**Kick-off: radio-controlled tracked snow blower**

Our dealers keep being asked for a snow blower that nobody has to walk behind. Property contractors want it for steep drives and yard ramps, where the operator should stand clear of noise and thrown snow. We plan 200 machines a year, sold and serviced through those dealers, so wear parts must change with ordinary tools.

Work to be done:
- Take snow 450 mm deep, and clear at least the width that the tracks run on.
- Throw it 5 m or more, aimed from the radio over at least 170 degrees.
- Carry 30 kg of packed snow in the head, and raise the head 150 mm clear to cross kerbs.
- Travel at 4.2 km/h and climb a 10 degree ramp with the head full.
- Never stop work to recharge.

Limits:
- It passes a 1,000 mm gate, is no longer than 1,600 mm, and weighs at most 225 kg empty.
- It works at -20 °C in slush and road salt.
- The electrical system is 24 V.
- Use the 196 cc petrol engine that our dealers stock: 12 N m at 3,600 rpm, horizontal shaft 20 mm by 53 mm, 106 mm above its feet, foot holes 162 by 76 mm.
- Safety follows ISO 8437. Snow-moving parts stop within five seconds of a stop command or a lost radio, and no finger reaches a moving part of the engine's drives.

Works cost should stay under 5,500 euros, with tooling that 600 machines can pay back.

We weld, machine, cut and form sheet, saw bar and tube, and paint in house. Regular suppliers cast, mould plastics and rubber, forge, cut gears, grind, heat treat, plate, wind springs and assemble circuit boards.

---

**What has to tilt together**

The head must cut at ground level and rise 150 mm, and a belt has to reach its impeller from the engine. My first thought is to bolt the engine to the hull and hinge only the head. With the hinge at x = 174, z = 330 and the impeller pulley 391 mm ahead of it, a swing of 17 degrees would move that pulley 119 mm toward the crankshaft. A sprung idler arm here takes up 26 mm of belt. So engine, alternator and head go on one cradle, and the belts keep their length. The price is a heavier lift.

The engine sits above and behind the impeller, and the batteries ride in a box at the rear. An engine behind the box would balance the head better, but it would use up the length and need a long shaft forward. I put the centre of mass with 30 kg of snow about 475 mm ahead of the rear idler. The front idler is at 588, so the machine should stay on its tracks with the head up. That rests on estimated weights and needs a weighing. It also holds only on the level: nose down on a 10 degree ramp, every 100 mm of the centre's height takes 18 of the 113 mm in hand, and a stop by the spring brakes takes more. So a potentiometer in the lift actuator tells the controller when the head is up: the rod is then more than 9 mm out. The controller then holds the tracks to a crawl, and does the same if the signal is lost. The crawl's speed still has to be worked out from the weighing and tried on a ramp. Kerbs will take longer, and the machine must go down them backwards: forwards, its centre passes the edge with only 113 mm of track ahead, and it pitches on to its head. Nothing in the model prevents that, so it stays open: either the buyer agrees to reverse only, or the tracks must reach further forward.

The gate sets the widths. Two 120 mm tracks at 680 mm centres give 800 mm outside and leave 520 for the hull. The head's housing is 804 wide, so it just covers the tracks, and the skids bring the total to 884.

**Moving 255 kg on snow**

I size the tracks at the brief's limit: 225 kg plus 30 kg of snow, about 2,500 N. A 10 degree ramp takes 434 N, and I allow a tenth of the weight, 250 N, for rolling. At the track cords' radius of 93 mm, that is 684 × 0.093 / 2 = 32 N m per side.

Hydrostatic drives could do this, but they need a belt or hoses from an engine that tilts, and a servo on each for the radio. I choose two 24 V, 600 W worm gear motors with spring brakes, rated at 36 N m and 72 peak. At 120 rpm the tracks run at 4.2 km/h. The peak is there for turning on the spot.

The wheels are turned acetal, each on two sealed 6004 bearings on an M20 bolt. Slush can't rust the rims, and the bearings are stock items. Each beam is a 4 mm S355 channel, held off the hull by three plate ribs. Two rollers share a rocker that swings 8 degrees each way over stones. An M10 screw slides the front axle through 31 mm to tension the track.

The hull is 3 mm S235, laser cut and welded, with tabs that locate floor and shelf. At 200 a year, cut sheet needs no dies, and the cost target rules out a pressed or cast hull. Two 40 mm square tubes cross it, one behind the rear ribs and one behind the front ribs.

**Lifting the head**

Thirty kilograms of snow 796 mm ahead of the hinge make 234 N m. Head, engine and cradle add roughly 500 by my weight estimates. A 6 kN screw actuator on a lever of at least 158 mm gives 950 N m, and it locks itself. Its 50 mm stroke swings the cradle from 3 degrees below level to 14 above. A 20 mm slot in its fork lets the head float on its skids when the actuator is run in. The cradle turns in sintered bushes on a zinc-plated C45 axle.

**From crust to chute**

A single-stage auger would have to throw as well as dig, so its full width would run fast against gravel and ice. I split the jobs. Two ribbon augers of 330 mm diameter turn at 120 rpm and feed a four-bladed impeller at 1,200 rpm. Its tips, at 179 mm radius, move at 22.5 m/s and clear the drum by 7 mm. The mouth is about 520 mm high.

An 80 mm pulley on the crankshaft and a 240 mm one on the impeller give 3 to 1, so the engine's 12 N m becomes 36. An electromagnetic clutch with a brake connects them. The idler's spring pulls with 2.5 × (250 − 142) = 270 N. By my estimate the belt carries 19 N m when new and about 12 at the end of the arm's travel, and a second spring hole wins back an eighth.

A two-start worm on the impeller shaft drives a bought 20-tooth bronze wheel, 10 to 1, in a milled aluminium case filled with oil up to its plug. A stone must not break that wheel. Each auger therefore hangs on a bolt grooved to 4 mm, which parts at 2 × 12.6 mm² × 240 MPa × 10 mm = 60 N m. A steel stay takes the case's reaction to the housing, so the impeller shaft is spared it. The three outer bearings are bought self-aligning units, bolted up where the shafts put them, because a welded head won't be true.

The head's shell is mostly 2 mm sheet. Press tools go only to its embossed sides, the curved chute and the auger flights; the other sheet parts are cut, bent or rolled. Scraper and skids bolt on, and a worn skid turns over.

The chute turns on a plastic ring. A 4 N m worm motor and a 17 to 74 gear pair give about 15 N m after losses, at 27 degrees per second. Sensors stop it at 95 degrees each side, and solid stops stand at 102. The deflector is set by hand.

**Power, and wires across the hinge**

Track motors at rated load draw 2 × 29 A and the clutch 2 A. An 1,800 W, 28 V alternator gives 64 A, and two 12 V, 20 Ah batteries cover peaks. The cost is engine power. At an assumed 60 per cent efficiency, full charging takes 3 kW of the engine's 4.5, so full pull and a full head don't go together. The operator has to creep in deep snow.

Stop button, key and the controller's watchdog are in series with the coils of the main contactor and a master relay. Losing any of them cuts the drives, drops the clutch and earths the ignition. Cables leave the box through glands in its shelf; those for the cradle hang in a slack loop under the hinge and enter its deck through two more.

**Putting it together**

Hull and beams are welded and coated first, then wheels and rockers go in. Each sprocket is held in place while its motor's shaft enters from inside, and the five motor bolts are driven through the sprocket's windows. The cradle is pinned in, then the assembled head bolts to its wings. The engine follows, bolted from under the deck, then belts, guard and chute. Tracks are levered on with the front axle slack. Batteries are connected last. For service, the head belt comes off through a window in the deck with its pulley in place.

**Against the brief**

- Snow depth 450 mm: met, mouth about 520.
- Cleared width: met with nothing to spare; the housing is 804 wide and the scraper 800, against 800 over the tracks.
- Throw of 5 m: to be tested.
- Aim: met, 190 degrees between switches.
- 30 kg in the head, raised 150 mm: met by calculation; the lowest point, the rear edge of the impeller's drum, clears about 162. Its balance on a ramp is still to be weighed and tried, and going down kerbs forwards is still open.
- 4.2 km/h: met, with the head low. Ramp: 32 N m needed of 36 rated; grip on ice to be tested.
- No charging stops: not shown. The 60 A steady against 64 leaves out brake coils, contactor, chute and lift, and the charge belt must carry 60 × 28 / 0.6 = 2,800 W. The mean current and the belt's rating have to be worked out, then tested over a working day.
- Gate and length: met, 884 wide and at most about 1,390 long.
- 225 kg: likely, but not proved. My budget is 192 kg, and a later sum of the pieces comes nearer 204, with bought parts at estimated weights; to be weighed.
- 24 V and the stock engine: the engine fits, with deck holes at 162 by 76 mm and a 20 mm clutch bore. The supply is 24 V, but the engine's own starter runs on 12 V, from one battery; the buyer has still to be asked about that.
- Wear parts: met for scraper, skids and shear bolts, which come off with spanners and hexagon keys. Changing belts and tracks with these and a lever is still to be tried.
- Cold, slush and salt: to be tested. The box's front wall has no holes, since snow would blow through them on to the batteries. The hull's underside at the actuator stays open so that slush can fall out, so the actuator and track motors are bought sealed to IP66 and coated against salt. The chute's motor has no such rating yet, and its order must ask for one. Slush would also get at bare starter and alternator leads, so these run in slit conduit from the glands to terminals under rubber boots; conduit and boots aren't drawn.
- Five-second stop: to be tested. The rest of ISO 8437 is still to be assessed.
- Finger protection: met on the drawing; a test finger must confirm it. With 62 mm open under the guard's right skirt, a finger would reach the alternator's pulley, its belt and the idler. So the skirt comes down to 2 mm above the deck's level, and a sill on the cradle closes the 50 mm between deck and skirt. The alternator's plate shuts the guard behind the pulley, and a flange on the guard's back shuts the way to the idler. The alternator slides in from the right, which leaves a gap of 14 to 18 mm beside it; there the pulley lies 594 − 465 = 129 mm in, deeper than a finger goes.
- Cost: not costed. Flat-cut hull and cradle, bought bearing units and few press tools serve it. Quotes must show whether it stays under 5,500 euros and whether 600 machines repay the tooling.

The open points above still hold up the release of the model that follows, this one first: the controller has no speed for the crawl until the machine has been weighed and tried on a ramp.

design.py (build123d, millimetres) builds the pieces and their assembly, and ends with product, the parts list, where each made piece names the folder of its shop programs. Its other words: bodies: what moves as one, the first standing still; joins: how the copies of a body hold; joints: a tree, each at 0 in the pose drawn; stops: copies that meet at the end of a range; loops: pins that close a linkage; couples: gears, screws, belts and cables; springs: their two ends; cables: drawn only; order: each copy with the way it comes from, and how far; show: about six seconds of the product at work; bends: pressed aside as the other moves; yearly: how many are made in a year; spec: the ratings, loads, sizes and flows of such a product; drives: what moves each axis; tools: tool points with their payload. Part 1 of 5:

FILE: design.py
"""Radio-controlled tracked two-stage snow blower. x forward, y left, z up; the origin is on the floor under the rear idler.
Sizes of the cradle and of all that it carries hold with the skids on the floor; it stands lifted by LIFT."""
import contextlib
import functools
import math

from build123d import *


# ---- pose
LIFT = 3
CHUTE_TURN = -40
CHUTE_SWING = 102  # to the stop on each side of straight ahead; its switch cuts the motor at 95
DEFLECTOR_DROOP, DEFLECTOR_SWING = 6, 60

# ---- fits, on the diameter
PRESS, PRESS_PLASTIC = 0.02, 0.08  # a bearing in aluminium, and in acetal
RUN = 0.05  # off a plated pin in a sintered bush, whose bore closes to H7 when it is pressed in

# ---- hull
HULL_T, HULL_Y = 3, 260
INSIDE_Y = HULL_Y - HULL_T
HULL_REAR, HULL_FRONT, HULL_BOTTOM, HULL_TOP, HULL_FLANGE = -145, 690, 132, 365, 22
BOX_FRONT, BOX_TOP, SLOPE_TOP, SLOPE_END = 44, 550, 438, 126
FLOOR_Z, SHELF_Z = 135, 352
SHELF_TOP = SHELF_Z + HULL_T
TABS_X, WALL_TAB_Z, TAB_L, TAB_PLAY = (-114, 6), 382, 20, 0.3
COVER_T, COVER_FRONT, COVER_LIP, COVER_SCREW = 2, 152, 14, (141, 274)
LID_LIP, LID_OVER, LID_TAB, LID_SCREW_IN = 12, 1, 34, 20
GASKET_W, GASKET_T, GASKET_GAP = 9, 6, 4  # foam, squeezed by a third when the lid lies on its nuts
BOX_RIM = BOX_TOP - GASKET_GAP
VENT_X, VENTS_Z, VENT_SLOTS, VENT_SLOT_W, VENT_SLOT = -55, (215, 480), 9, 6, [(20, 0), (33, 10), (42, 32)]  # two rosettes in each side; a slot's curve as radius and angle
BAFFLE_T, BAFFLE_W, BAFFLE_DEPTH = 1.5, 96, 12
INLETS_X, INLET_Y, INLET = (16, 24, 32), 236, (28, 4)  # the shelf lets 6.5 cm2 of air in below the batteries; EN 62485-2 asks 2.7, low and high
CROSS_TUBE, CROSS_WALL = 40, 3
LOOP_D, LOOP_WALL, LOOP_R, LOOP_REAR, LOOP_END = 16, 2, 40, -208, -90
LOOP_Y = INSIDE_Y - LOOP_D / 2 - 1

# ---- running gear
TRACK_Y, TRACK_W, TRACK_T, LUG_H, LINKS, CORD = 340, 120, 11, 11, 32, 6
TRACK_IN = TRACK_T + LUG_H
REAR_R, FRONT_R, ROLLER_R, WHEEL_W, WHEEL_GAP, WHEEL_HUB_R = 55, 68, 50, 60, 38, 28
REAR_AXLE, FRONT_AXLE = (0, TRACK_IN + REAR_R), (588, TRACK_IN + FRONT_R)
FRONT_HOLES, FRONT_HOLE_D, FRONT_HOLE_R = 6, 24, 46
ROCKER_AT, ROCKER_ARM, ROCKER_T, ROCKER_PLAY, ROCKER_SWING = (329, 89), 85, 6, 2, 8
ROCKER_TUBE, ROCKER_WALL, ROCKER_BUSH = 34, 3.5, (25, 28, 16.5, 35, 1.5)  # bore, outside, length, flange and its thickness
ROCKER_HOLE = ROCKER_TUBE + 0.4
ROLLER_AXLES = [(ROCKER_AT[0] + s * ROCKER_ARM, TRACK_IN + ROLLER_R) for s in (-1, 1)]
AXLE_D, AXLE_HOLE, SPACER_D = 20, 20.5, 26  # spacers and bearings
BEAM_T, BEAM_W, BEAM_TOP, BEAM_BOTTOM, BEAM_X, TENSION = 4, 96, 119, 60, (52, 568), (25, 6)  # the front axle slides so far back, and forward
BEAM_BEND, FORK_R = 7.5, 7  # the least inside radius for S355; the corners at the root of the fork
RIB_T, FRONT_RIB_T, RIBS_X = 6, 8, (63, 305, 460)
CROSS_X = (BOX_FRONT + CROSS_TUBE / 2, RIBS_X[2] + FRONT_RIB_T - CROSS_TUBE / 2)  # the front tube's wall lies in line with the front ribs
YOKE_X, YOKE_H, TENSION_Z = 502, 34, 134
SPROCKET_AT, SPROCKET_TEETH, SPROCKET_R, SPROCKET_ROOT, SPROCKET_T, SPROCKET_PHASE = (168, 214), 11, 102, 87, 10, 97
HUB_D, HUB_L, HUB_OUT, DRIVE_SHAFT, WINDOWS, WINDOW_ANGLE = 50, 46, 18, 25, 5, -22
MOTOR_BOLT_R, MOTOR_NECK, MOTOR_AXIS, MOTOR_L = 55, 56, (-52, 40, -50), 170  # a bolt lies behind each window of the sprocket

# ---- cradle and lift
PIVOT, PIVOT_THREAD = (174, 330), 16
PIVOT_TUBE, PIVOT_WALL, BUSH_D, BUSH_FLANGE = 34, 4.5, 26, 3
PIVOT_TUBE_Y = INSIDE_Y - BUSH_FLANGE - 0.5
CRADLE_T, CRADLE_Y, DECK_Z, CRADLE_FRONT = 4, 195, 340, 760
CRADLE_IN = CRADLE_Y - CRADLE_T
DECK_UNDER = DECK_Z - CRADLE_T
CRADLE_RIB_X, LUG_T, CLEVIS, EYE_W, EYE_BUSH = 420, 6, 8.2, 26, (10, 12, 7, 18, 1)
ACTUATOR_AT, ACTUATOR_L, STROKE = (106, 158), 220, 50
UNDER_TRAVEL, FLOAT = 9, 20  # run fully in, the slot in the rod's fork lets the head ride on its skids from 3 degrees below level to 3.7 above
ARM_PIN = (ACTUATOR_AT[0] + ACTUATOR_L + UNDER_TRAVEL, ACTUATOR_AT[1])
PAN_T, PAN_X, PAN_Z, PAN_RAMP, PAN_SCREWS_X, PAN_SCREW_Y = 2, (503, 533, 637), 96, 18, (516, 625), 150
PAN_TOP = PAN_Z + PAN_T
WING_T, WING_Y, STUD_Y, STUDS_Z = 8, 347, 322, (38, 112)
BRACE_TOP, BRACE_FOOT, GUSSET_Z = (CRADLE_Y, 334), (325, 166), 140
STRAP_BOLT, STRAP_FOOT_Y, STRAP_L = (779, 325), 220, 34

# ---- engine and belts
RAIL_T, RAIL_W, ENGINE_X, SHAFT_Z, CRANK_D, CRANK_L = 10, 30, 515, 106, 20, 53
ENGINE_Z = DECK_Z + RAIL_T
CRANK_Z = ENGINE_Z + SHAFT_Z
FEET_X, FEET_Y, FOOT_T, FLANGE_BOLT_Y = (-113, -37), (-66, 96), 15, 63.5
BELT_W, BELT_H, BELT_PITCH_H, BELT_ANGLE = 13, 8, 3.3, 40  # section A
HEAD_BELT_X, CHARGE_BELT_X, RIM_W = 565, 604, 20
CRANK_PULLEY_D, IMPELLER_PULLEY_D, ALTERNATOR_PULLEY_D, BELT_IDLER_R = 80, 240, 62, 40
CLUTCH_FLANGE, CLUTCH_END = 4, 580
ALTERNATOR_AT, ALTERNATOR_R, ALTERNATOR_PIVOT, ALTERNATOR_EAR = (-168, 450), 62, (-170, 375), (-96, 470)
ALTERNATOR_X, ALTERNATOR_PLATE_T = (495, 581), 6
IDLER_PIVOT, IDLER_ARM, IDLER_ARM_W, IDLER_ARM_T, IDLER_TAIL = (-50, 296), 90, 30, 6, (58, -18)
IDLER_LEAN, IDLER_SLACK = 15, 32  # from upright, on a new belt and pushed back: the arm takes up 26 of belt and gives 13
IDLER_HUB, IDLER_BUSH, IDLER_BOLT_HOLE, IDLER_PLAY = 22, (12, 16, 20), 8.5, 0.5
IDLER_X = ALTERNATOR_X[1] + ALTERNATOR_PLATE_T + 1
SPRING_WIRE, SPRING_D, SPRING_COILS, SPRING_FREE, SPRING_L, SPRING_ANGLE = 3, 24, 36, 142, 250, 221  # 270 N keep 160 N in a new belt's slack run
HOOK_HOLE, HOOK_EYE, HOOK_SEAT, HOOK_STEP = 6, 16, 1.5, 14  # a hook's wire lies so far off the middle of its hole; the anchor's second hole is so much lower
BELT_WINDOW_X, BELT_WINDOW_Y = (HEAD_BELT_X - 30, HEAD_BELT_X + 14), (-132, 106)  # the belt goes in through the 20 behind the pulley
GUARD_T, GUARD_X, GUARD_STEP_X, GUARD_BACK_OFF, GUARD_FOLD_Y, GUARD_FOLD = 1.5, (458, 641), 546, 20, 36, 35
GUARD = [(-245, DECK_Z + 2), (-245, 504), (-190, 548), (50, 568), (118, DECK_Z), (146, DECK_Z)]
GUARD_EDGE = GUARD[0][0] + GUARD_T + 2.5  # the alternator's foot and plate fill the guard's right side up to here
GUARD_BOLTS, GUARD_FOOT_BOLT = [(-176, 356), (-156, 368)], (566, 135)

# ---- head
HEAD_T, HEAD_Y, AUGER_AT, HOUSING_R = 2, 402, (970, 180), 195
SLOPE_L, ROOF_ANGLE, ROOF_L, LIP_ANGLE, LIP_L, WRAP_END, APRON_L, HOUSING_BEND = 204, 23.5, 183, -50, 16, 229, 39, 5
SIDE_Y, SIDE_RIM, SIDE_PANEL, SIDE_FRONT_R, SIDE_BOTTOM = 398, 14, 5, 186, 9
BOSS_R, BOSS_DEPTH, DROP_DEPTH = 62, 6, 4
PANEL = [(1131, 476, 14), (994, 421, 60), (808, 243, 165), (806, 108, 120), (853, 56, 14), (884, 96, 25), (1028, 96, 25), (1072, 52, 14), (1131, 112, 120)]
DROPS = [[(902, 294, 8), (992, 329, 220), (1082, 326, 24), (1078, 392, 28), (992, 374, 170)], [(880, 231, 8), (975, 256, 300), (1072, 251, 22), (1068, 312, 26), (972, 300, 170)]]
CUTTER_HOLES = [(1110, 434), (1046, 407), (1108, 365)]  # for an optional drift cutter
END_BOLT_R, END_ANGLES, END_SLOT = 35.5, (60, 180, 300), 8
BOSS_Y = SIDE_Y + SIDE_RIM + SIDE_PANEL - BOSS_DEPTH - HEAD_T
SKID_X, SKID_L, SKID_H, SKID_T, SKID_W, SKID_BOLTS, SKID_BOLT_Z, SKID_FLAT, SKID_NOSE = 952, 168, 90, 3, 30, 120, 37, 120, 38
SCRAPER_T, SCRAPER_W, SCRAPER_START, SCRAPER_HOLE, SCRAPER_BOLTS_Y = 4, 40, 10.5, 24, (-360, -180, 0, 180, 360)
LUG_W, LUG_Z, HEAD_LUG_T = 50, (20, 150), 3
WORM_RISE = 47
IMPELLER_Z = AUGER_AT[1] + WORM_RISE
DRUM_X, DRUM_WALL_T, DRUM_R, DRUM_SEAM_X, DRUM_SEAM_Z, SEAM_GAP = 645, 4, 186, 778, 28, 0.3
OVAL_UNIT, OVAL_BOLTS, OVAL_T, OVAL_HUB, OVAL_RING = (113, 60), 90, 12, 25.5, (2.3, 33.3)  # UCFL204
END_UNIT_T, END_UNIT_HUB, END_UNIT_RING = 8, 20, (3, 28)  # SBTRD204
INSERT_D, INSERT_RING = 47, 28.2  # the spherical insert of both
TOOL_S, STAY_BOLT_Y, STAY_T, STAY_W, STAY_FOOT_X = 160, 22, 4, 62, (-2, 22)
CLIP_Y, CLIP_FOOT_T, CLIP_PITCH = -42, 3, 37  # the tool's clip has two screws of its own, beside the stay

# ---- impeller, worm gear and augers
SHAFT_D, WORM_BORE = 20, 15
IMPELLER_R, BLADES, BLADE_L, IMPELLER_T, DISC_X, IMPELLER_HUB, IMPELLER_HUB_L, PINS_X = 179, 4, 90, 3, 660, 34, 82, (690, 712)
IMPELLER_HUB_X = DRUM_X - OVAL_RING[0]
MODULE, STARTS, WHEEL_TEETH, WORM_D, WORM_L, WORM_BACKLASH, WHEEL_FACE, WHEEL_HUB = 3, 2, 20, 33, 44, 0.3, 26, 46
WHEEL_D, WHEEL_BOSS, HOB_R = 70, 40, 24
LEAD_ANGLE = math.degrees(math.asin(STARTS * MODULE / WORM_D))
WORM_LEAD = math.pi * WORM_D * math.tan(math.radians(LEAD_ANGLE))
WORM_X, WORM_HUB = (-38, 40), 25
CASE_X, CASE_W, CASE_R, CASE_BORE, CASE_WORM_BORE, CASE_WEB, CASE_WEB_HOLE = (-72, 58), 64, 50, 72, 42, (-53, -48), 28
CASE_TOP, CASE_SEAT, THRUST_SEAT, THRUST_SEAT_L, PLUG_R, PLUG_ANGLE = WORM_RISE + CASE_W / 2, 42 - PRESS, 35.5, 12, 56, -15
COVER_SCREW_R, COVER_ANGLES, COVER_FLANGE, COVER_END, CAP_SCREW_R, CAP_T = 43, (30, 150, 270), 7, 51, 27, 6
AUGER_R, RIBBON_W, FLIGHT_T, FLIGHT_TEETH, ARM_T, ARM_ANGLE, ARM_Y, HALF_PITCH = 165, 45, 3, 7, 4, 6, 63, 155
AUGER_TUBE, AUGER_TUBE_WALL, AUGER_TUBE_Y, SHEAR_Y, SHEAR_NECK = 28, 3.5, (52, 380), 100, 4  # precision tube EN 10305-1, with 1 of play on the shaft
KEYS = {5: (5, 3), 6: (6, 3.5), 8: (7, 4)}  # DIN 6885: width: height, depth in the shaft

# ---- chute
CHUTE_AT, NECK_R, FLANGE_Z, FLANGE_T, FLANGE_R, SLIP_T, RING_T = (714, 115), 60, 432, 4, 73, 2, 5
RING_Z = FLANGE_Z + FLANGE_T + SLIP_T
RING_MODULE, RING_TEETH, PINION_TEETH, RING_BACKLASH, PINION_BACKLASH, PINION_ANGLE = 2.5, 74, 17, 0.5, 0.25, 120  # the pinion and its motor
KEEPER_ANGLES, KEEPER_R, KEEPER_H, KEEPER_SPAN, KEEPER_SCREW_R, KEEPER_SCREW_ANGLE = (-80, 80, 200), (66, 88), 13, 14, 80.5, 7  # the rear one is set aside, to go in past a stop
BRACKET_Z, BRACKET_T, SENSOR_R, SENSOR_ANGLE, SENSOR_GAP = 418, 4, 95, 30, 1.5  # a sensor on each side of the pinion, so many degrees from it
DOG_T, DOG_W, DOG_R, STOP_R, STOP_HEAD = 10, 24, (78, 100), 98, 16  # the stops are the heads of two M10 cap screws
SENSOR_Z = RING_Z - DOG_T - SENSOR_GAP
CHUTE_MOTOR_HOLES = [(x, y) for x in (-35, 13) for y in (-15, 15)]
CHUTE_CAN, CHUTE_CAN_L, CHUTE_CAN_Z, FOOT_PLATE_T = 38, 65, -20, 3
COLLAR_H, CHUTE_T, CHUTE_CORNER, CHUTE_R, CHUTE_CENTRE, CHUTE_ANGLE, CHUTE_FOOT = 35, 1.5, 16, 1250, (1181, 330), 27, 460
CHUTE_EDGE = [(38, CHUTE_FOOT), (80, 638), (196, 864)]
HINGE_L, HINGE_LEAF, HINGE_T, HINGE_K, HINGE_PIN = 80, 20, 1.2, 5.6, 3.2
DEFLECTOR_L, SLOT_R, SLOT_ANGLE, WASHER_T = 214, 104, -40, 1.6
CHUTE_Y = NECK_R + 0.1 + CHUTE_T
DEFLECTOR_Y = CHUTE_Y + WASHER_T + CHUTE_T

# ---- electrics
BATTERY, BATTERY_STRAP_X, BATTERY_STRAP_T, BATTERY_SCREW_Y = (77, 181, 167), 14, 4, 204
PAD, PAD_GAP = (30, 80, 10), 7  # foam, squeezed by 30 per cent, takes up the scatter of the batteries' cases
BATTERY_PLAY = 0.5
BATTERY_X = BOX_FRONT - 2 * HULL_T - BATTERY_PLAY - BATTERY[0] / 2
BATTERY_RAILS_X = (BATTERY_X - BATTERY[0] / 2 - BATTERY_PLAY, BOX_FRONT - HULL_T)
DRIVER_AT, DRIVER_SCREW_Y = (-95, -128), 73
BOARD_AT, BOARD_SIZE, BOARD_T, BOARD_HOLES, STANDOFF_H = (-93, 78), (160, 86), 1.6, (150, 76), 8
BOARD_PLUGS = {"lift": (-58, -35), "engine": (-34, -35), "chute": (-4, -35), "clutch": (16, -35), "contactor": (38, -35), "supply": (58, -35),
               "driver": (-60, 36), "stop": (-44, 36), "key": (-30, 36), "gauge": (-16, 36), "receiver": (40, 36), "left sensor": (58, 36), "right sensor": (58, 27)}
CONTACTOR_AT, MAIN_FUSE_AT, STARTER_FUSE_AT, MOUNT_PITCH = (-93, 188), (-32, 236), (-32, -236), 56
GLANDS, GLAND_D, GLAND_H, GLAND_HOLE = [(-93, -25), (-92, -230), (-92, 230)], 32, 31, 32.5
STOP_AT, KEY_AT, GAUGE_AT, RECEIVER_AT, SOCKET_AT = (-100, 490), (-30, 490), (45, 490), (115, 490), (185, 490)
EQUALISER_AT, EQUALISER, EQUALISER_PITCH, EQUALISER_EAR = (-180, 480), (70, 70, 27), 84, 2

# ---- standard parts
HEX = {3: (5.5, 2, 2.4, 4), 5: (8, 3.5, 4.7, 6.2), 6: (10, 4, 5.2, 7), 8: (13, 5.3, 6.8, 9.2), 10: (16, 6.4, 8.4, 11.4), 16: (24, 10, 14.8, 19.6), 20: (30, 12.5, 18, 24)}  # across flats, head, nut, lock nut
FLANGED = {6: (10, 6.6, 14.2), 8: (13, 8, 17.9), 10: (15, 10, 21.8)}  # across flats, a bolt's head, flange
PITCH = {3: 0.5, 4: 0.7, 5: 0.8, 6: 1, 8: 1.25, 10: 1.5, 16: 2, 20: 2.5}
CLEAR = {3: 3.4, 4: 4.5, 5: 5.5, 6: 6.6, 8: 9, 10: 11}
BEARINGS = {6002: (15, 32, 9, 20.4), 6004: (20, 42, 12, 27)}  # bore, outside, width, inner ring
WELD_NUTS = {5: (9, 4), 6: (10, 5), 10: (17, 8)}  # across flats, height
CLEVIS_PIN, PIN_HOLE, PIN_HOLE_IN = (10, 35), 3.2, 4.5  # ISO 2341 B
END_WASHER = (8.4, 28, 4)  # bore, outside, thickness
THRUST, THRUST_BALL, THRUST_BALLS = (20, 35, 10), 5.556, 13  # 51104

UP = (Align.CENTER, Align.CENTER, Align.MIN)
DOWN = (Align.CENTER, Align.CENTER, Align.MAX)
CUT = Mode.SUBTRACT
SIDES = (-1, 1)  # right, left


# ======== drawing aids
def sin(angle):
    return math.sin(math.radians(angle))


def cos(angle):
    return math.cos(math.radians(angle))


def tan(angle):
    return math.tan(math.radians(angle))


def polar(radius, angle, centre=(0, 0)):
    return (centre[0] + radius * cos(angle), centre[1] + radius * sin(angle))


def heading(a, b):
    return math.degrees(math.atan2(b[1] - a[1], b[0] - a[0]))


def contour(corners, inset=0, closed=True):
    """Straights and arcs through corners (x, y) or (x, y, radius), moved to the left by inset."""
    points, spots = [Vector(*c[:2]) for c in corners], []
    ways = [(b - a).normalized() for a, b in zip(points, points[1:] + points[:1])]
    for k, (point, corner) in enumerate(zip(points, corners)):
        come = ways[k - 1] if closed or k else ways[0]
        go = ways[k] if closed or k < len(points) - 1 else come
        half = math.atan2(come.cross(go).Z, come.dot(go)) / 2
        left, hand = Vector(0, 0, 1).cross(come + go).normalized(), math.copysign(1, half)
        point += left * (inset / math.cos(half))
        if len(corner) > 2:
            radius = corner[2] - inset * hand
            reach = radius * math.tan(abs(half))
            spots.append((point - come * reach, point + left * (hand * radius * (1 / math.cos(half) - 1)), point + go * reach))
        else:
            spots.append((point,))
    edges = []
    for k, spot in enumerate(spots):
        if len(spot) == 3:
            edges.append(Edge.make_three_point_arc(*spot))
        if closed or k < len(spots) - 1:
            edges.append(Edge.make_line(spot[-1], spots[(k + 1) % len(spots)][0]))
    return edges


def outline(corners, inset=0):
    """The face inside the corners, shrunk by inset."""
    area = sum(a[0] * b[1] - b[0] * a[1] for a, b in zip(corners, corners[1:] + corners[:1]))
    return Face(Wire(contour(corners if area > 0 else corners[::-1], inset)))


def strip(corners, thickness):
    """Section of bent sheet: one face runs through the corners, the metal lies to its left."""
    one, other = contour(corners, 0, False), contour(corners, thickness, False)
    return Face(Wire([*one, Edge.make_line(one[-1] @ 1, other[-1] @ 1), *other[::-1], Edge.make_line(other[0] @ 0, one[0] @ 0)]))


def both_sides(half):
    """Corners that are symmetric about the y axis, from those on its right."""
    return half + [(-c[0], *c[1:]) for c in half[::-1]]


def block(x, y, z, mode=Mode.ADD):
    """A box between pairs of limits."""
    with Locations((sum(x) / 2, sum(y) / 2, sum(z) / 2)):
        Box(abs(x[1] - x[0]), abs(y[1] - y[0]), abs(z[1] - z[0]), mode=mode)


def rod(start, way, diameter, length, mode=Mode.ADD):
    with Locations(Plane(origin=start, z_dir=way)):
        Cylinder(diameter / 2, length, align=UP, mode=mode)


def holes(places, diameter):
    with Locations(*places):
        Circle(diameter / 2, mode=CUT)


def fold(plane, a, b, thickness, radius, angle, leg=0):
    """Adds a bend, and a plain leg, to the left of the edge a to b of the sheet on plane; gives the plane of the leg."""
    start, end = plane.from_local_coords(a), plane.from_local_coords(b)
    along, width = (end - start).normalized(), (end - start).length
    axis = Axis(start + plane.z_dir * (thickness + radius if angle > 0 else -radius), along * math.copysign(1, angle))
    edge = Face(Wire.make_polygon([start, end, end + plane.z_dir * thickness, start + plane.z_dir * thickness]))
    revolve(edge, axis, abs(angle))
    corner = Vector(Vertex(start).rotate(axis, abs(angle)))
    beyond = Plane(origin=corner, x_dir=along, z_dir=plane.z_dir.rotate(Axis((0, 0, 0), along), angle))
    if leg:
        extrude(beyond * outline([(0, 0), (width, 0), (width, leg), (0, leg)]), thickness)
    return beyond


def chamfered(profile):
    """Corners (r, z) of a turned section; (r, z, c) is broken by c."""
    out = []
    for before, corner, after in zip(profile[-1:] + profile, profile, profile[1:] + profile[:1]):
        for other in (before, after) if len(corner) > 2 else ():
            share = corner[2] / math.dist(corner[:2], other[:2])
            out.append((corner[0] + (other[0] - corner[0]) * share, corner[1] + (other[1] - corner[1]) * share))
        out += [corner] * (len(corner) == 2)
    return out


def turn(profile, axis=Plane.XY, mode=Mode.ADD):
    """Revolves a section (r, z) about the normal of the plane."""
    revolve(axis * (Plane.XZ * outline(chamfered(profile))), Axis(axis.origin, axis.z_dir), mode=mode)


def sleeve(bore, outside, length, edge=0.5):
    return [(bore / 2, 0, edge), (outside / 2, 0, edge), (outside / 2, length, edge), (bore / 2, length, edge)]


def seat_of(bearing):
    return (BEARINGS[bearing][1] - PRESS) / 2


def keyway_top(bore, width):
    """From the axis to the floor of a hub's keyway."""
    return bore / 2 + KEYS[width][0] - KEYS[width][1] + 0.3


def hub_keyway(bore, width, z):
    block((0, keyway_top(bore, width)), (-width / 2, width / 2), z, CUT)


def shaft_keyway(diameter, width, length, middle):
    """On the +x side of a shaft along z."""
    extrude(Plane(origin=(diameter / 2 - KEYS[width][1], 0, middle), x_dir=(0, 0, 1), z_dir=(1, 0, 0)) * oval(length, width), width, mode=CUT)


def oval(length, width):
    with BuildSketch() as slot:
        SlotOverall(length, width)
    return slot.face()


def half_tooth(r, pitch_r, teeth, backlash, helix=0):
    """Half the angle that an involute tooth of 20 degrees takes up at the radius r."""
    pressure, involute = math.atan(tan(20) / cos(helix)), lambda angle: math.tan(angle) - angle
    return math.degrees(math.pi / 2 / teeth - backlash / 2 / pitch_r + involute(pressure) - involute(math.acos(min(pitch_r * math.cos(pressure) / r, 1))))


def gear_outline(module, teeth, backlash):
    """Spur teeth, seen along the axis; one points along +x."""
    pitch_r = module * teeth / 2
    base, tip, root = pitch_r * cos(20), pitch_r + module, pitch_r - 1.25 * module
    half = lambda r: half_tooth(r, pitch_r, teeth, backlash)
    low, edges = max(base, root), []
    for k in range(teeth):
        mid, step = 360 * k / teeth, 360 / teeth
        flank = lambda s: [polar(r, mid + s * half(r)) for r in (low, 0.55 * low + 0.45 * tip, tip)]
        rise, fall = flank(-1), flank(1)[::-1]
        edges += [Edge.make_line(polar(root, mid - half(low)), rise[0])] if low > root else []
        edges += [Edge.make_three_point_arc(*rise), Edge.make_three_point_arc(rise[-1], polar(tip, mid), fall[0]), Edge.make_three_point_arc(*fall)]
        edges += [Edge.make_line(fall[-1], polar(root, mid + half(low)))] if low > root else []
        edges.append(Edge.make_three_point_arc(polar(root, mid + half(low)), polar(root, mid + step / 2), polar(root, mid + step - half(low))))
    return Face(Wire(edges))


def lap(wheels):
    """The way of a belt anticlockwise round wheels (x, y, r); one with a negative r presses on its back."""
    normals = [heading(a, b) - 90 - math.degrees(math.asin((b[2] - a[2]) / math.dist(a[:2], b[:2]))) for a, b in zip(wheels, wheels[1:] + wheels[:1])]
    edges = []
    for k, (wheel, after) in enumerate(zip(wheels, wheels[1:] + wheels[:1])):
        wrap = (normals[k] - normals[k - 1]) % 360 - 360 * (wheel[2] < 0)
        edges.append(Edge.make_three_point_arc(*[polar(wheel[2], normals[k - 1] + wrap * f, wheel) for f in (0, 0.5, 1)]))
        edges.append(Edge.make_line(polar(wheel[2], normals[k], wheel), polar(after[2], normals[k], after)))
    return edges


# ======== places that follow from the sizes
def slope(along, off=0):
    """A point (x, z) up the housing's 45 degree back, and off its outer face."""
    return polar(along, 45, polar(HOUSING_R + off, 135, AUGER_AT))


def apron(along, off=0):
    """A point (x, z) down the flat that carries the scraper, and off its outer face."""
    return polar(along, WRAP_END + 90, polar(HOUSING_R + off, WRAP_END, AUGER_AT))


RIDGE = slope(SLOPE_L)
BROW = polar(ROOF_L, ROOF_ANGLE, RIDGE)
WRAP = (*polar(HOUSING_R / cos((WRAP_END - 135) / 2), (WRAP_END + 135) / 2, AUGER_AT), HOUSING_R)
HOUSING = [polar(LIP_L, LIP_ANGLE, BROW), (*BROW, HOUSING_BEND), (*RIDGE, HOUSING_BEND), WRAP, apron(APRON_L)]
PINION_AT = polar(RING_MODULE * (RING_TEETH + PINION_TEETH) / 2, PINION_ANGLE, CHUTE_AT)
SENSORS = {s: polar(SENSOR_R, PINION_ANGLE - s * SENSOR_ANGLE, CHUTE_AT) for s in SIDES}
DOG_ANGLES = {s: PINION_ANGLE - s * (SENSOR_ANGLE + CHUTE_SWING) for s in SIDES}  # at its stop, a dog stands squarely over its sensor
STOP_ANGLE = SENSOR_ANGLE - math.degrees(math.asin((DOG_W + STOP_HEAD) / 2 / STOP_R))
CHUTE_STOPS = {s: polar(STOP_R, PINION_ANGLE - s * STOP_ANGLE, CHUTE_AT) for s in SIDES}
KEEPER_SCREWS = [polar(KEEPER_SCREW_R, a + s * KEEPER_SCREW_ANGLE) for a in KEEPER_ANGLES for s in SIDES]
HINGE_AT = polar(CHUTE_R + CHUTE_T + HINGE_K / 2, 180 - CHUTE_ANGLE, CHUTE_CENTRE)
CLAMP_AT = polar(SLOT_R, SLOT_ANGLE - DEFLECTOR_DROOP, HINGE_AT)
MOTOR_BOLTS = [polar(MOTOR_BOLT_R, WINDOW_ANGLE + 360 * k / WINDOWS, SPROCKET_AT) for k in range(WINDOWS)]
END_BOLTS = [polar(END_BOLT_R, a, AUGER_AT) for a in END_ANGLES]
SKID_HOLES = [(SKID_X + s * SKID_BOLTS / 2, SKID_BOLT_Z) for s in SIDES]
BOARD_POSTS = [(BOARD_AT[0] + i * BOARD_HOLES[1] / 2, BOARD_AT[1] + j * BOARD_HOLES[0] / 2) for i in SIDES for j in SIDES]
DRIVER_SCREWS = [(DRIVER_AT[0], DRIVER_AT[1] + s * DRIVER_SCREW_Y) for s in SIDES]
SWITCHGEAR_SCREWS = [(at[0] + s * MOUNT_PITCH / 2, at[1]) for at in (CONTACTOR_AT, MAIN_FUSE_AT, STARTER_FUSE_AT) for s in SIDES]
BATTERY_SCREWS = [(BATTERY_STRAP_X, s * BATTERY_SCREW_Y) for s in SIDES]
EQUALISER_SCREWS = [(EQUALISER_AT[0] + s * EQUALISER_PITCH / 2, EQUALISER_AT[1]) for s in SIDES]
LID_SCREWS = [(x, s * (INSIDE_Y - LID_SCREW_IN)) for x in (HULL_REAR + HULL_T + LID_SCREW_IN, BOX_FRONT - HULL_T - LID_SCREW_IN) for s in SIDES]
PAN_SCREWS = [[(x, s * PAN_SCREW_Y) for s in SIDES] for x in PAN_SCREWS_X]
BELT_IDLER_AT = polar(IDLER_ARM, 90 + IDLER_LEAN, IDLER_PIVOT)
IDLER_STOPS = (IDLER_PIVOT[0] - (DECK_Z - IDLER_PIVOT[1]) * tan(IDLER_SLACK) - IDLER_ARM_W / 2 / cos(IDLER_SLACK), IDLER_PIVOT[0] + IDLER_ARM_W / 2)  # the ends of the deck's notch
SPRING_START = polar(HOOK_SEAT, SPRING_ANGLE, polar(math.hypot(*IDLER_TAIL), heading((0, 0), IDLER_TAIL) + IDLER_LEAN, IDLER_PIVOT))
ENGINE_BOLTS = [(ENGINE_X + x, y) for y in FEET_Y for x in FEET_X]
YOKE_Y = BEAM_W / 2 - BEAM_T - 0.3  # room for both coats; the axle bolt draws the beam's forked end on to it
ROCKER_Y = BEAM_W / 2 + ROCKER_PLAY


# ======== hull
def hull_side(pivot):
    bend = HULL_TOP - 2 * HULL_T
    with BuildPart() as side:
        with BuildSketch():
            add(outline([(HULL_REAR, HULL_BOTTOM), (HULL_FRONT, HULL_BOTTOM, 3), (HULL_FRONT, bend), (SLOPE_END + 3, bend), (SLOPE_END + 3, bend - 4, 1.4), (SLOPE_END, bend - 4, 1.4),
                         (SLOPE_END, HULL_TOP), (BOX_FRONT, SLOPE_TOP), (BOX_FRONT, BOX_RIM), (HULL_REAR, BOX_RIM)]))
            with Locations(*[(x, z + HULL_T / 2) for x in TABS_X for z in (FLOOR_Z, SHELF_Z)]):
                Rectangle(TAB_L + TAB_PLAY, HULL_T + TAB_PLAY, mode=CUT)
            with Locations((BOX_FRONT - HULL_T / 2, WALL_TAB_Z)):
                Rectangle(HULL_T + TAB_PLAY, TAB_L + TAB_PLAY, mode=CUT)
            holes([SPROCKET_AT], MOTOR_NECK + 0.6)
            holes(MOTOR_BOLTS, CLEAR[8])
            holes([PIVOT], pivot + 0.5)
            with Locations(*[(VENT_X, z) for z in VENTS_Z]):
                with PolarLocations(0, VENT_SLOTS):
                    SlotArc(Edge.make_three_point_arc(*[polar(*point) for point in VENT_SLOT]), VENT_SLOT_W, mode=CUT)
        extrude(amount=HULL_T)
        fold(Plane.XY, (SLOPE_END + 3, bend), (HULL_FRONT, bend), HULL_T, HULL_T, 90, HULL_FLANGE)
        rod((COVER_SCREW[0], HULL_TOP, COVER_SCREW[1] - INSIDE_Y), (0, -1, 0), CLEAR[6], HULL_T, CUT)
    return side.part


def make_right_side():
    return hull_side(AXLE_D)


def make_left_side():
    with BuildPart() as side:
        add(mirror(hull_side(PIVOT_THREAD), Plane.XY, mode=Mode.PRIVATE))
    return side.part


def make_vent_baffle():
    """A pocket behind an upper rosette, open only at the top: the batteries' gas gets out, and snow that blows in runs out again"""
    half = BAFFLE_W / 2
    corners = [(half, half), (half, -half), (-half, -half), (-half, half)]
    with BuildPart() as baffle:
        extrude(outline(corners), BAFFLE_T)
        for a, b in zip(corners, corners[1:]):
            fold(Plane.XY, polar(1, heading(a, b), a), polar(1, heading(b, a), b), BAFFLE_T, BAFFLE_T, 90, BAFFLE_DEPTH - 2 * BAFFLE_T)
    return baffle.part


def box_wall(bottom, cutouts, tabs=()):
    """A cross wall; its upper edge is unbroken, for the lid's gasket."""
    with BuildPart() as wall:
        with BuildSketch():
            add(outline(both_sides([(INSIDE_Y, bottom), (INSIDE_Y, BOX_RIM)])))
            for z in tabs:
                with Locations((0, z)):
                    Rectangle(2 * HULL_Y, TAB_L)
            for y, z, diameter in cutouts:
                holes([(y, z)], diameter)
        extrude(amount=HULL_T)
    return wall.part


def make_rear_wall():
    fittings = [(*STOP_AT, 22.3), (*KEY_AT, 22.3), (*GAUGE_AT, 29), (*RECEIVER_AT, 16.3), (*SOCKET_AT, 22.3)]
    return box_wall(FLOOR_Z + HULL_T, fittings + [(*point, CLEAR[5]) for point in EQUALISER_SCREWS])


def make_front_wall():
    return box_wall(SHELF_TOP, [], [WALL_TAB_Z])


def make_lid_tab():
    """Welded into a corner of the box; the origin is its screw."""
    near, far = -LID_SCREW_IN, LID_TAB - LID_SCREW_IN
    with BuildPart() as tab:
        with BuildSketch():
            add(outline([(near, near), (far, near), (far, far, 12), (near, far)]))
            holes([(0, 0)], CLEAR[6])
        extrude(amount=HULL_T)
    return tab.part


def box_tray(rear, front):
    """Floor or shelf: its tabs stand in the slots of the sides."""
    with BuildSketch() as tray:
        add(outline([(rear, -INSIDE_Y), (front, -INSIDE_Y), (front, INSIDE_Y), (rear, INSIDE_Y)]))
        with Locations(*[(x, 0) for x in TABS_X]):
            Rectangle(TAB_L, 2 * HULL_Y)
    return tray.sketch


def make_floor():
    with BuildPart() as floor:
        with BuildSketch():
            add(box_tray(HULL_REAR, BOX_FRONT + 0.75))  # up to the round corner of the cross tube, whose thrust it shares
            holes([(HULL_REAR + 25, s * 200) for s in SIDES], 10)  # drains
        extrude(amount=HULL_T)
    return floor.part


def make_shelf():
    with BuildPart() as shelf:
        with BuildSketch():
            add(box_tray(HULL_REAR + HULL_T, BOX_FRONT))
            holes(GLANDS, GLAND_HOLE)
            holes([(HULL_REAR + 14, s * (INSIDE_Y - 14)) for s in SIDES], 8)  # drains
            with Locations(*[(x, s * INLET_Y) for x in INLETS_X for s in SIDES]):
                SlotOverall(*INLET, rotation=90, mode=CUT)
            holes(BOARD_POSTS, 3)  # M3
            holes(DRIVER_SCREWS + SWITCHGEAR_SCREWS + BATTERY_SCREWS, CLEAR[5])
        extrude(amount=HULL_T)
    return shelf.part


def make_battery_rail():
    with BuildPart() as rail:
        with BuildSketch():
            add(outline(both_sides([(BATTERY[1] - 20, 0), (BATTERY[1] - 20, PAD[0] + 4, 8)])))
        extrude(amount=HULL_T)
    return rail.part


def make_cross_tube():
    with BuildPart() as tube:
        with BuildSketch():
            RectangleRounded(CROSS_TUBE, CROSS_TUBE, 2 * CROSS_WALL)
            RectangleRounded(CROSS_TUBE - 2 * CROSS_WALL, CROSS_TUBE - 2 * CROSS_WALL, CROSS_WALL, mode=CUT)
        extrude(amount=INSIDE_Y, both=True)
        rod((0, 0, 0), (0, -1, 0), 6.5, CROSS_TUBE, CUT)  # vent and drain
    return tube.part


def make_actuator_lug():
    face, (x, z) = CROSS_X[0] + CROSS_TUBE / 2, ACTUATOR_AT
    with BuildPart() as lug:
        with BuildSketch():
            add(outline([(face, z - 20), (x + 12, z - 12, 10), (x + 12, z + 12, 10), (face, z + 12)]))
            holes([ACTUATOR_AT], EYE_BUSH[1])
        extrude(amount=LUG_T)
    return lug.part


def make_rear_loop():
    with BuildPart() as loop:
        with BuildSketch(Plane.YZ.offset(LOOP_END)):
            with Locations((LOOP_Y, 0)):
                Circle(LOOP_D / 2)
                Circle(LOOP_D / 2 - LOOP_WALL, mode=CUT)
        sweep(path=Wire(contour([(LOOP_END, LOOP_Y), (LOOP_REAR, LOOP_Y, LOOP_R), (LOOP_REAR, -LOOP_Y, LOOP_R), (LOOP_END, -LOOP_Y)], closed=False)))
    return loop.part


def lid_corners(inset=0):
    rear, front, half = HULL_REAR - LID_OVER + inset, BOX_FRONT + LID_OVER - inset, HULL_Y + LID_OVER - inset
    return [(rear, -half), (rear, half), (front, half), (front, -half)]


def make_lid():
    """Its lips hang over the walls all round, and shed the melt water."""
    corners = lid_corners()
    with BuildPart() as lid:
        with BuildSketch():
            add(outline(corners))
            holes(LID_SCREWS, CLEAR[6])
        extrude(amount=COVER_T)
        for a, b in zip(corners, corners[1:] + corners[:1]):
            fold(Plane.XY, polar(1, heading(a, b), a), polar(1, heading(b, a), b), COVER_T, COVER_T, -90, LID_LIP - 2 * COVER_T)
    return lid.part


def make_lid_gasket():
    with BuildPart() as gasket:
        extrude(outline(lid_corners()) - outline(lid_corners(GASKET_W)), -GASKET_T)
    return gasket.part


def make_motor_cover():
    knee, ear = (SLOPE_END, HULL_TOP), HULL_Y + HULL_T + HULL_FLANGE
    x, z = polar(math.dist(knee, (BOX_FRONT, SLOPE_TOP)) - 0.5, heading(knee, (BOX_FRONT, SLOPE_TOP)), knee)
    with BuildPart() as cover:
        extrude(strip([(x, z + COVER_LIP), (x, z, 2 * COVER_T), (*knee, 2 * COVER_T), (COVER_FRONT + 2, HULL_TOP)], COVER_T), HULL_Y, both=True)
        block((SLOPE_END + 5, COVER_FRONT + 2), (HULL_TOP, HULL_TOP + COVER_T), (-ear, ear))  # lies on the hull's flanges
        for s in SIDES:
            rod((COVER_SCREW[0], HULL_TOP, s * COVER_SCREW[1]), (0, 1, 0), CLEAR[6], COVER_T, CUT)
    return cover.part


# ======== running gear
def roller_notch(axle):
    """Room for a roller's spacer in the beam; its crown stops the rocker."""
    hand = math.copysign(1, axle[0] - ROCKER_AT[0])
    x, z = polar(math.dist(ROCKER_AT, axle), heading(ROCKER_AT, axle) + hand * ROCKER_SWING, ROCKER_AT)
    crown, flank, radius = z + SPACER_D / 2, 48, 26
    apex = crown + radius * (1 / cos(flank) - 1)
    reach = (apex - BEAM_BOTTOM) / tan(flank)
    return [(x - reach, BEAM_BOTTOM, 4), (x, apex, radius), (x + reach, BEAM_BOTTOM, 4)]


def make_beam():
    flat, bend, nose = BEAM_W / 2 - BEAM_T - BEAM_BEND, BEAM_TOP - BEAM_T - BEAM_BEND, FRONT_AXLE[0] + 32
    ear, ramp = BEAM_TOP - 2 * BEAM_T, 10  # beyond the bends, the cheeks rise to this height
    with BuildSketch() as cheek:
        add(outline([(-18, BEAM_BOTTOM, 14), *roller_notch(ROLLER_AXLES[0]), *roller_notch(ROLLER_AXLES[1]), (nose - 24, BEAM_BOTTOM, 20), (nose, FRONT_AXLE[1] - 10, 14), (nose, ear, 20),
                     (BEAM_X[1] + ramp, ear), (BEAM_X[1], bend), (BEAM_X[0], bend), (BEAM_X[0] - ramp, ear), (-18, ear, 36)]))
        holes([REAR_AXLE], AXLE_HOLE)
        holes([ROCKER_AT], ROCKER_HOLE)
        with Locations((FRONT_AXLE[0] + (TENSION[1] - TENSION[0]) / 2, FRONT_AXLE[1])):
            SlotCenterToCenter(sum(TENSION), AXLE_HOLE, mode=CUT)
    top, fork = Plane.XY.offset(BEAM_TOP - BEAM_T), WHEEL_W / 2 + 2
    with BuildPart() as beam:
        with BuildSketch(top):
            add(outline([(BEAM_X[0], -flat), (BEAM_X[1], -flat), (BEAM_X[1], -fork), (YOKE_X - TENSION[0], -fork, FORK_R), (YOKE_X - TENSION[0], fork, FORK_R), (BEAM_X[1], fork), (BEAM_X[1], flat), (BEAM_X[0], flat)]))
            with Locations((SPROCKET_AT[0], 0)):
                RectangleRounded(100, SPROCKET_T + 10, 3, mode=CUT)
            with Locations(*[(x, s * (WHEEL_W + WHEEL_GAP) / 4) for x, z in ROLLER_AXLES for s in SIDES]):
                RectangleRounded(86, (WHEEL_W - WHEEL_GAP) / 2 + 4, 2, mode=CUT)
        extrude(amount=BEAM_T)
        fold(top, (BEAM_X[0], flat), (BEAM_X[1], flat), BEAM_T, BEAM_BEND, -90)
        fold(top, (BEAM_X[1], -flat), (BEAM_X[0], -flat), BEAM_T, BEAM_BEND, -90)
        for y in (BEAM_W / 2 - BEAM_T, -BEAM_W / 2):
            extrude(Plane.XZ.offset(y) * cheek.sketch, BEAM_T)
    return beam.part


def rib(crest, thickness=RIB_T, hole=None):
    """Plate between hull and beam, drawn across the machine; crest is its upper edge from the outside in."""
    outer, inner = TRACK_Y + BEAM_W / 2 - 2 * BEAM_T, TRACK_Y - BEAM_W / 2
    with BuildPart() as plate:
        with BuildSketch():
            add(outline([(HULL_Y, HULL_BOTTOM), (inner - 10, BEAM_TOP, 6), (outer, BEAM_TOP), (outer, BEAM_TOP + 7, 3), *crest]))
            if hole:
                holes([hole], CLEAR[10])
        extrude(amount=thickness)
    return plate.part


def make_rear_rib():
    """It carries the rear idler and the track's pull: its root reaches both walls of the cross tube behind the hull's side"""
    top = FLOOR_Z + CROSS_TUBE
    return rib([(HULL_Y + 40, 144, 20), (HULL_Y + 6, top, 4), (HULL_Y, top)])


def make_middle_rib():
    return rib([(HULL_Y + 14, 146, 12), (HULL_Y + 9, 204, 4), (HULL_Y, 204)])


def make_front_rib():
    """It carries the front idler, and with it the head: its crest rises to the hull as steeply as the track's horns allow"""
    return rib([(TRACK_Y + 14, TENSION_Z + 14, 10), (HULL_Y + 14, 184, 12), (HULL_Y + 9, 204, 4), (HULL_Y, 204)], FRONT_RIB_T, (TRACK_Y, TENSION_Z))


def make_yoke_bridge():
    """The tension screw bears on its tongue."""
    tongue = 24
    with BuildPart() as bridge:
        with BuildSketch():
            add(outline(both_sides([(YOKE_Y - BEAM_T, -YOKE_H / 2), (YOKE_Y - BEAM_T, YOKE_H / 2), (tongue, YOKE_H / 2, 6), (tongue, TENSION_Z - FRONT_AXLE[1] + 10, 6)])))
        extrude(amount=RIB_T)
    return bridge.part


def make_yoke_arm():
    """Slides in the beam, and carries the front axle."""
    rear = YOKE_X - FRONT_AXLE[0]
    with BuildPart() as arm:
        with BuildSketch():
            add(outline([(rear, -YOKE_H / 2), (18, -YOKE_H / 2, 14), (18, YOKE_H / 2, 14), (rear, YOKE_H / 2)]))
            holes([(0, 0)], AXLE_HOLE)
        extrude(amount=BEAM_T)
    return arm.part


def make_rocker():
    drop = ROLLER_AXLES[0][1] - ROCKER_AT[1]
    with BuildPart() as rocker:
        with BuildSketch():
            add(outline([(0, 18, 60), (-ROCKER_ARM - 17, drop + 14, 14), (-ROCKER_ARM - 17, drop - 20, 14), (0, -20, 60), (ROCKER_ARM + 17, drop - 20, 14), (ROCKER_ARM + 17, drop + 14, 14)]))
            holes([(0, 0), (-ROCKER_ARM, drop), (ROCKER_ARM, drop)], AXLE_HOLE)
        extrude(amount=ROCKER_T)
    return rocker.part


def wheel_profile(radius):
    """Two rims that straddle the track's horns, with a seat for a 6004 bearing in each."""
    _, outside, width, _ = BEARINGS[6004]
    seat = (outside - PRESS_PLASTIC) / 2
    half = [(outside / 2 - 4, WHEEL_W / 2 - width), (seat, WHEEL_W / 2 - width), (seat, WHEEL_W / 2, 0.5), (radius, WHEEL_W / 2, 2), (radius, WHEEL_GAP / 2), (WHEEL_HUB_R, WHEEL_GAP / 2)]
    return [(r, -z, *c) for r, z, *c in half] + half[::-1]


def make_rear_idler():
    with BuildPart() as wheel:
        turn(wheel_profile(REAR_R))
    return wheel.part


def make_front_idler():
    with BuildPart() as wheel:
        turn(wheel_profile(FRONT_R))
        with PolarLocations(FRONT_HOLE_R, FRONT_HOLES):
            Cylinder(FRONT_HOLE_D / 2, WHEEL_W, mode=CUT)
    return wheel.part


def make_roller():
    with BuildPart() as wheel:
        turn(wheel_profile(ROLLER_R))
    return wheel.part


SPACERS = {"Bearing spacer": WHEEL_W - 2 * BEARINGS[6004][2], "Rear spacer": (BEAM_W - WHEEL_W) / 2 - BEAM_T, "Front spacer": YOKE_Y - BEAM_T - WHEEL_W / 2,
           "Roller spacer": ROCKER_Y - WHEEL_W / 2, "Rocker sleeve": 2 * ROCKER_Y}  # a roller spacer also stands in front of the impeller pulley


def spacer_profile(name):
    return sleeve(AXLE_HOLE, ROCKER_BUSH[0] if name == "Rocker sleeve" else SPACER_D, SPACERS[name], 0.3)


def spacer(name):
    with BuildPart() as tube:
        turn(spacer_profile(name))
    return tube.part


def make_bearing_spacer():
    return spacer("Bearing spacer")


def make_rear_spacer():
    return spacer("Rear spacer")


def make_front_spacer():
    return spacer("Front spacer")


def make_roller_spacer():
    return spacer("Roller spacer")


def make_rocker_sleeve():
    return spacer("Rocker sleeve")


ROCKER_TUBE_PROFILE = sleeve(ROCKER_BUSH[1], ROCKER_TUBE, BEAM_W)

def make_rocker_tube():
    """Welded through both cheeks of the beam; the rocker's sleeve turns in its two bushes."""
    with BuildPart() as tube:
        turn(ROCKER_TUBE_PROFILE)
    return tube.part


def make_sprocket():
    floor = SPROCKET_ROOT - 0.3
    with BuildPart() as sprocket:
        with BuildSketch():
            Circle(SPROCKET_R)
            with PolarLocations(0, SPROCKET_TEETH, start_angle=180 / SPROCKET_TEETH):
                add(outline([(floor, -11.5, 7), (SPROCKET_R + 2, -19), (SPROCKET_R + 2, 19), (floor, 11.5, 7)]), mode=CUT)
            with PolarLocations(0, WINDOWS, start_angle=WINDOW_ANGLE - SPROCKET_PHASE):
                add(outline([(35, -10, 7), (61, -31, 6), (73, 0, 50), (61, 31, 6), (35, 10, 7)]), mode=CUT)
            Circle(HUB_D / 2 - 1.9, mode=CUT)
        extrude(amount=SPROCKET_T)
    return sprocket.part


HUB_SHOULDER = HUB_L - HUB_OUT + SPROCKET_T / 2
SPROCKET_HUB = [(DRIVE_SHAFT / 2, 0, 0.5), (HUB_D / 2 - 2, 0, 1), (HUB_D / 2 - 2, HUB_SHOULDER), (HUB_D / 2, HUB_SHOULDER), (HUB_D / 2, HUB_L, 1), (DRIVE_SHAFT / 2, HUB_L, 0.5)]


def make_sprocket_hub():
    with BuildPart() as hub:
        turn(SPROCKET_HUB)
        hub_keyway(DRIVE_SHAFT, 8, (0, HUB_L))
    return hub.part


def track_way(grow):
    return lap([(*REAR_AXLE, REAR_R + grow), (*FRONT_AXLE, FRONT_R + grow), (*SPROCKET_AT, SPROCKET_ROOT + grow)])


def make_track():
    """Rubber on steel cords: staggered lugs outside, two rows of horns inside, and a hole for each tooth."""
    way = track_way(CORD)
    pitch = sum(edge.length for edge in way) / LINKS
    first = sum(edge.length for edge in way[:4]) + math.radians(SPROCKET_PHASE - heading(SPROCKET_AT, tuple(way[4] @ 0))) * (SPROCKET_ROOT + CORD)

    def link(count):  # x along the track, z outward from the cords
        run = (first + count * pitch) % (LINKS * pitch)
        for edge in way:
            if run <= edge.length:
                ahead = edge % (run / edge.length)
                return Plane(origin=edge @ (run / edge.length), x_dir=ahead, z_dir=ahead.cross(Vector(0, 0, 1))).location
            run -= edge.length

    back, edge = TRACK_T - CORD, TRACK_W / 2 - 0.5
    with BuildPart() as lug:
        with BuildSketch(Plane.XY.offset(back - 3)):
            add(outline([(-12, 9), (22, 9), (22, 27), (11, 33), (13, edge), (-13, edge)]))
        with BuildSketch(Plane.XY.offset(back + LUG_H)):
            add(outline([(-4, 13), (15, 13), (15, 22), (4, 28), (5, edge - 3), (-5, edge - 3)]))
        loft()
    other = mirror(lug.part, Plane.XZ)
    with BuildPart() as horn:
        extrude(Plane.XZ * outline([(-13, 1 - CORD), (13, 1 - CORD), (8, -CORD - 20), (-8, -CORD - 20)]), 4.5, both=True)
    with BuildPart() as window:
        extrude(Plane.XZ * outline([(-18.5, -CORD - 6), (18.5, -CORD - 6), (22, back + 1), (-22, back + 1)]), SPROCKET_T / 2 + 2, both=True)
    with BuildPart() as track:
        extrude(Face(Wire(track_way(TRACK_T)), [Wire(track_way(0))]), TRACK_W / 2, both=True)
        add([link(k) * window.part for k in range(LINKS)], mode=CUT)
        add([link(k + 0.5) * Pos(0, s * 12.5) * horn.part for k in range(LINKS) for s in SIDES] + [link(k + shift) * shape for k in range(LINKS) for shift, shape in ((0, lug.part), (0.5, other))])
    return track.part


def drive_motor(hand):
    """Worm gear motor with brake; its flange lies on z = 0 and its shaft points to +z. hand is the side of the machine."""
    rear, worm_y, middle = MOTOR_AXIS
    with BuildPart() as motor:
        turn([(0, -8), (70, -8, 1), (70, 0), (MOTOR_NECK / 2, 0), (MOTOR_NECK / 2, 46, 2), (0, 46)])
        extrude(Plane.XY.offset(-96) * outline([(rear, 52 * hand, 20), (54, 52 * hand, 20), (54, -72 * hand, 14), (rear, -72 * hand, 6)]), 88)
        barrel = Plane(origin=(rear, -hand * worm_y, middle), z_dir=(-1, 0, 0))
        turn([(0, 0), (41, 0), (41, 10), (40, 10), (40, MOTOR_L - 34), (43, MOTOR_L - 34), (43, MOTOR_L, 4), (0, MOTOR_L)], barrel)
        with BuildSketch(barrel.offset(24)):
            with PolarLocations(41, 16):
                Rectangle(8, 3)
        extrude(amount=MOTOR_L - 64)  # cooling ribs
        rod((0, 0, -60), (0, 0, 1), DRIVE_SHAFT + 0.1, 110, CUT)
        for x, z in MOTOR_BOLTS:
            for diameter, depth, mode in ((17, 20, Mode.ADD), (8, 16, CUT)):
                rod((x - SPROCKET_AT[0], -hand * (z - SPROCKET_AT[1]), 0), (0, 0, -1), diameter, depth, mode)
    return motor.part


HUB_Z = TRACK_Y + HUB_OUT - HUB_L - INSIDE_Y  # from the motor's flange to the shoulder of its shaft


def make_drive_shaft():
    end = HUB_Z + HUB_L - 1
    with BuildPart() as shaft:
        turn([(0, -59.5), (DRIVE_SHAFT / 2, -59.5), (DRIVE_SHAFT / 2, 46.5), (16, 46.5), (16, HUB_Z), (DRIVE_SHAFT / 2, HUB_Z), (DRIVE_SHAFT / 2, end, 0.5), (8, end), (8, end + 28, 1), (0, end + 28)])
        shaft_keyway(DRIVE_SHAFT, 8, 32, HUB_Z + HUB_L / 2)
    return shaft.part


# ======== cradle and lift
PIVOT_TUBE_PROFILE = [(PIVOT_TUBE / 2 - PIVOT_WALL, 18 - PIVOT_TUBE_Y), (BUSH_D / 2, 18 - PIVOT_TUBE_Y), (BUSH_D / 2, -PIVOT_TUBE_Y, 0.5), (PIVOT_TUBE / 2, -PIVOT_TUBE_Y),
                      (PIVOT_TUBE / 2, PIVOT_TUBE_Y), (BUSH_D / 2, PIVOT_TUBE_Y, 0.5), (BUSH_D / 2, PIVOT_TUBE_Y - 18), (PIVOT_TUBE / 2 - PIVOT_WALL, PIVOT_TUBE_Y - 18)]
PIVOT_AXLE_D, PIVOT_AXLE_Y = AXLE_D - RUN, HULL_Y + 14
# M16 at both ends: one nut draws the left shoulder against the inside of the hull, the other seats on the right shoulder, flush with its outside
PIVOT_AXLE = [(0, -PIVOT_AXLE_Y), (PIVOT_THREAD / 2, -PIVOT_AXLE_Y, 1.5), (PIVOT_THREAD / 2, -INSIDE_Y), (PIVOT_AXLE_D / 2, -INSIDE_Y, 0.5),
              (PIVOT_AXLE_D / 2, HULL_Y, 0.5), (PIVOT_THREAD / 2, HULL_Y), (PIVOT_THREAD / 2, PIVOT_AXLE_Y, 1.5), (0, PIVOT_AXLE_Y)]


def make_pivot_tube():
    with BuildPart() as tube:
        turn(PIVOT_TUBE_PROFILE)
    return tube.part


def make_pivot_axle():
    with BuildPart() as axle:
        turn(PIVOT_AXLE)
    return axle.part


def make_cradle_side():
    skirt = PAN_X[1] - 4  # from here on it closes the side of the belly pan
    with BuildPart() as side:
        with BuildSketch():
            add(outline([(PIVOT[0], DECK_Z), (PIVOT[0], PIVOT[1] - 25), (240, 298, 40), (400, 215, 100), (skirt, 215, 40), (skirt, PAN_Z + PAN_RAMP - 3, 10), (skirt + PAN_RAMP, PAN_Z - 3, 10), (DRUM_X + 5, PAN_Z - 3, 10), (DRUM_X + 37, 125, 20),
                         (CRADLE_FRONT, 125), (CRADLE_FRONT, 280), (774, 310), (794, 310, 4), (794, DECK_Z, 4)]))
            with Locations(PIVOT):
                Circle(26)
            holes([PIVOT], PIVOT_TUBE + 0.3)
            holes([STRAP_BOLT], CLEAR[8])
        extrude(amount=CRADLE_T)
    return side.part


DECK_X = (PIVOT[0] + math.sqrt((PIVOT_TUBE / 2) ** 2 - (DECK_UNDER - PIVOT[1]) ** 2), DRUM_X - CRADLE_T)
DECK_GLANDS = {s: (370, s * 150) for s in SIDES}


def make_deck():
    notch = IDLER_X + IDLER_ARM_T + 2
    with BuildPart() as deck:
        with BuildSketch():
            with Locations((sum(DECK_X) / 2, 0)):
                Rectangle(DECK_X[1] - DECK_X[0], 2 * CRADLE_IN)
            for (rear, front), (right, left), corner in ((BELT_WINDOW_X, BELT_WINDOW_Y, 6), ((HEAD_BELT_X, notch), IDLER_STOPS, 1)):  # for the belt, and for the idler's arm
                with Locations(((rear + front) / 2, (right + left) / 2)):
                    RectangleRounded(front - rear, left - right, corner, mode=CUT)
            with Locations((HEAD_BELT_X - 24, 0)):
                RectangleRounded(64, 128, 6, mode=CUT)  # lets the pulley slide off
            holes(DECK_GLANDS.values(), GLAND_HOLE)
            holes(ENGINE_BOLTS, CLEAR[8])
            holes([GUARD_FOOT_BOLT, *PAN_SCREWS[0]], CLEAR[6])
        extrude(amount=CRADLE_T)
    return deck.part


def make_cradle_rib():
    with BuildPart() as plate:
        with BuildSketch():
            add(outline(both_sides([(CRADLE_IN, DECK_UNDER - 70), (CRADLE_IN, DECK_UNDER)])))
            holes([(s * 130, DECK_UNDER - 35) for s in SIDES], 30)
        extrude(amount=CRADLE_T)
    return plate.part


def make_bulkhead():
    """Its foot is folded back, for the belly pan."""
    bend, half = PAN_TOP + 2 * CRADLE_T, CRADLE_IN
    with BuildPart() as plate:
        with BuildSketch():
            add(outline(both_sides([(half, bend), (half, 382, 10), (140, 382, 10), (110, DECK_Z, 10)])))
            holes([(0, IMPELLER_Z)], OVAL_UNIT[0] + 9)
            holes([IDLER_PIVOT], 24)  # for a socket
            holes(GUARD_BOLTS, CLEAR[6])
        extrude(amount=CRADLE_T)
        fold(Plane.XY, (half, bend), (-half, bend), CRADLE_T, CRADLE_T, -90, 22)
        for x, y in PAN_SCREWS[1]:
            rod((y, PAN_TOP, x - DECK_X[1]), (0, 1, 0), CLEAR[6], CRADLE_T, CUT)
    return plate.part


def make_belly_pan():
    """Shuts the impeller's pulley and its belt in from behind and below"""
    (lip, wall, front), top, t = PAN_X, DECK_UNDER - PAN_T, PAN_T
    with BuildPart() as pan:
        extrude(strip([(lip, top), (wall, top, t), (wall, PAN_Z + PAN_RAMP, 2 * t), (wall + PAN_RAMP, PAN_Z, 2 * t), (front, PAN_Z)], t), CRADLE_IN - 1, both=True)
        for z, screws in zip((top, PAN_Z), PAN_SCREWS):
            for x, y in screws:
                rod((x, z, y), (0, 1, 0), CLEAR[6], t, CUT)
        for y in (-170, -60, 60, 170):
            rod((IDLER_X + 12, PAN_Z, y), (0, 1, 0), 8, t, CUT)  # drains
    return pan.part


def make_lift_arm():
    x, z = ARM_PIN
    with BuildPart() as arm:
        with BuildSketch():
            add(outline([(PIVOT[0], DECK_UNDER), (PIVOT[0], PIVOT[1] - 30, 6), (x - 12, z + 75, 60), (x - 12, z - 12, 11), (x + 16, z - 12, 11), (CRADLE_RIB_X, DECK_UNDER - 70), (CRADLE_RIB_X, DECK_UNDER)]))
            holes([PIVOT], PIVOT_TUBE + 0.1)
            holes([ARM_PIN], EYE_BUSH[1])
        extrude(amount=LUG_T)
    return arm.part


def make_engine_rail():
    with BuildPart() as rail:
        with BuildSketch():
            with Locations((sum(FEET_X) / 2, 0)):
                RectangleRounded(FEET_X[1] - FEET_X[0] + 54, RAIL_W, 2)
            holes([(x, 0) for x in FEET_X], CLEAR[8])
        extrude(amount=RAIL_T)
    return rail.part
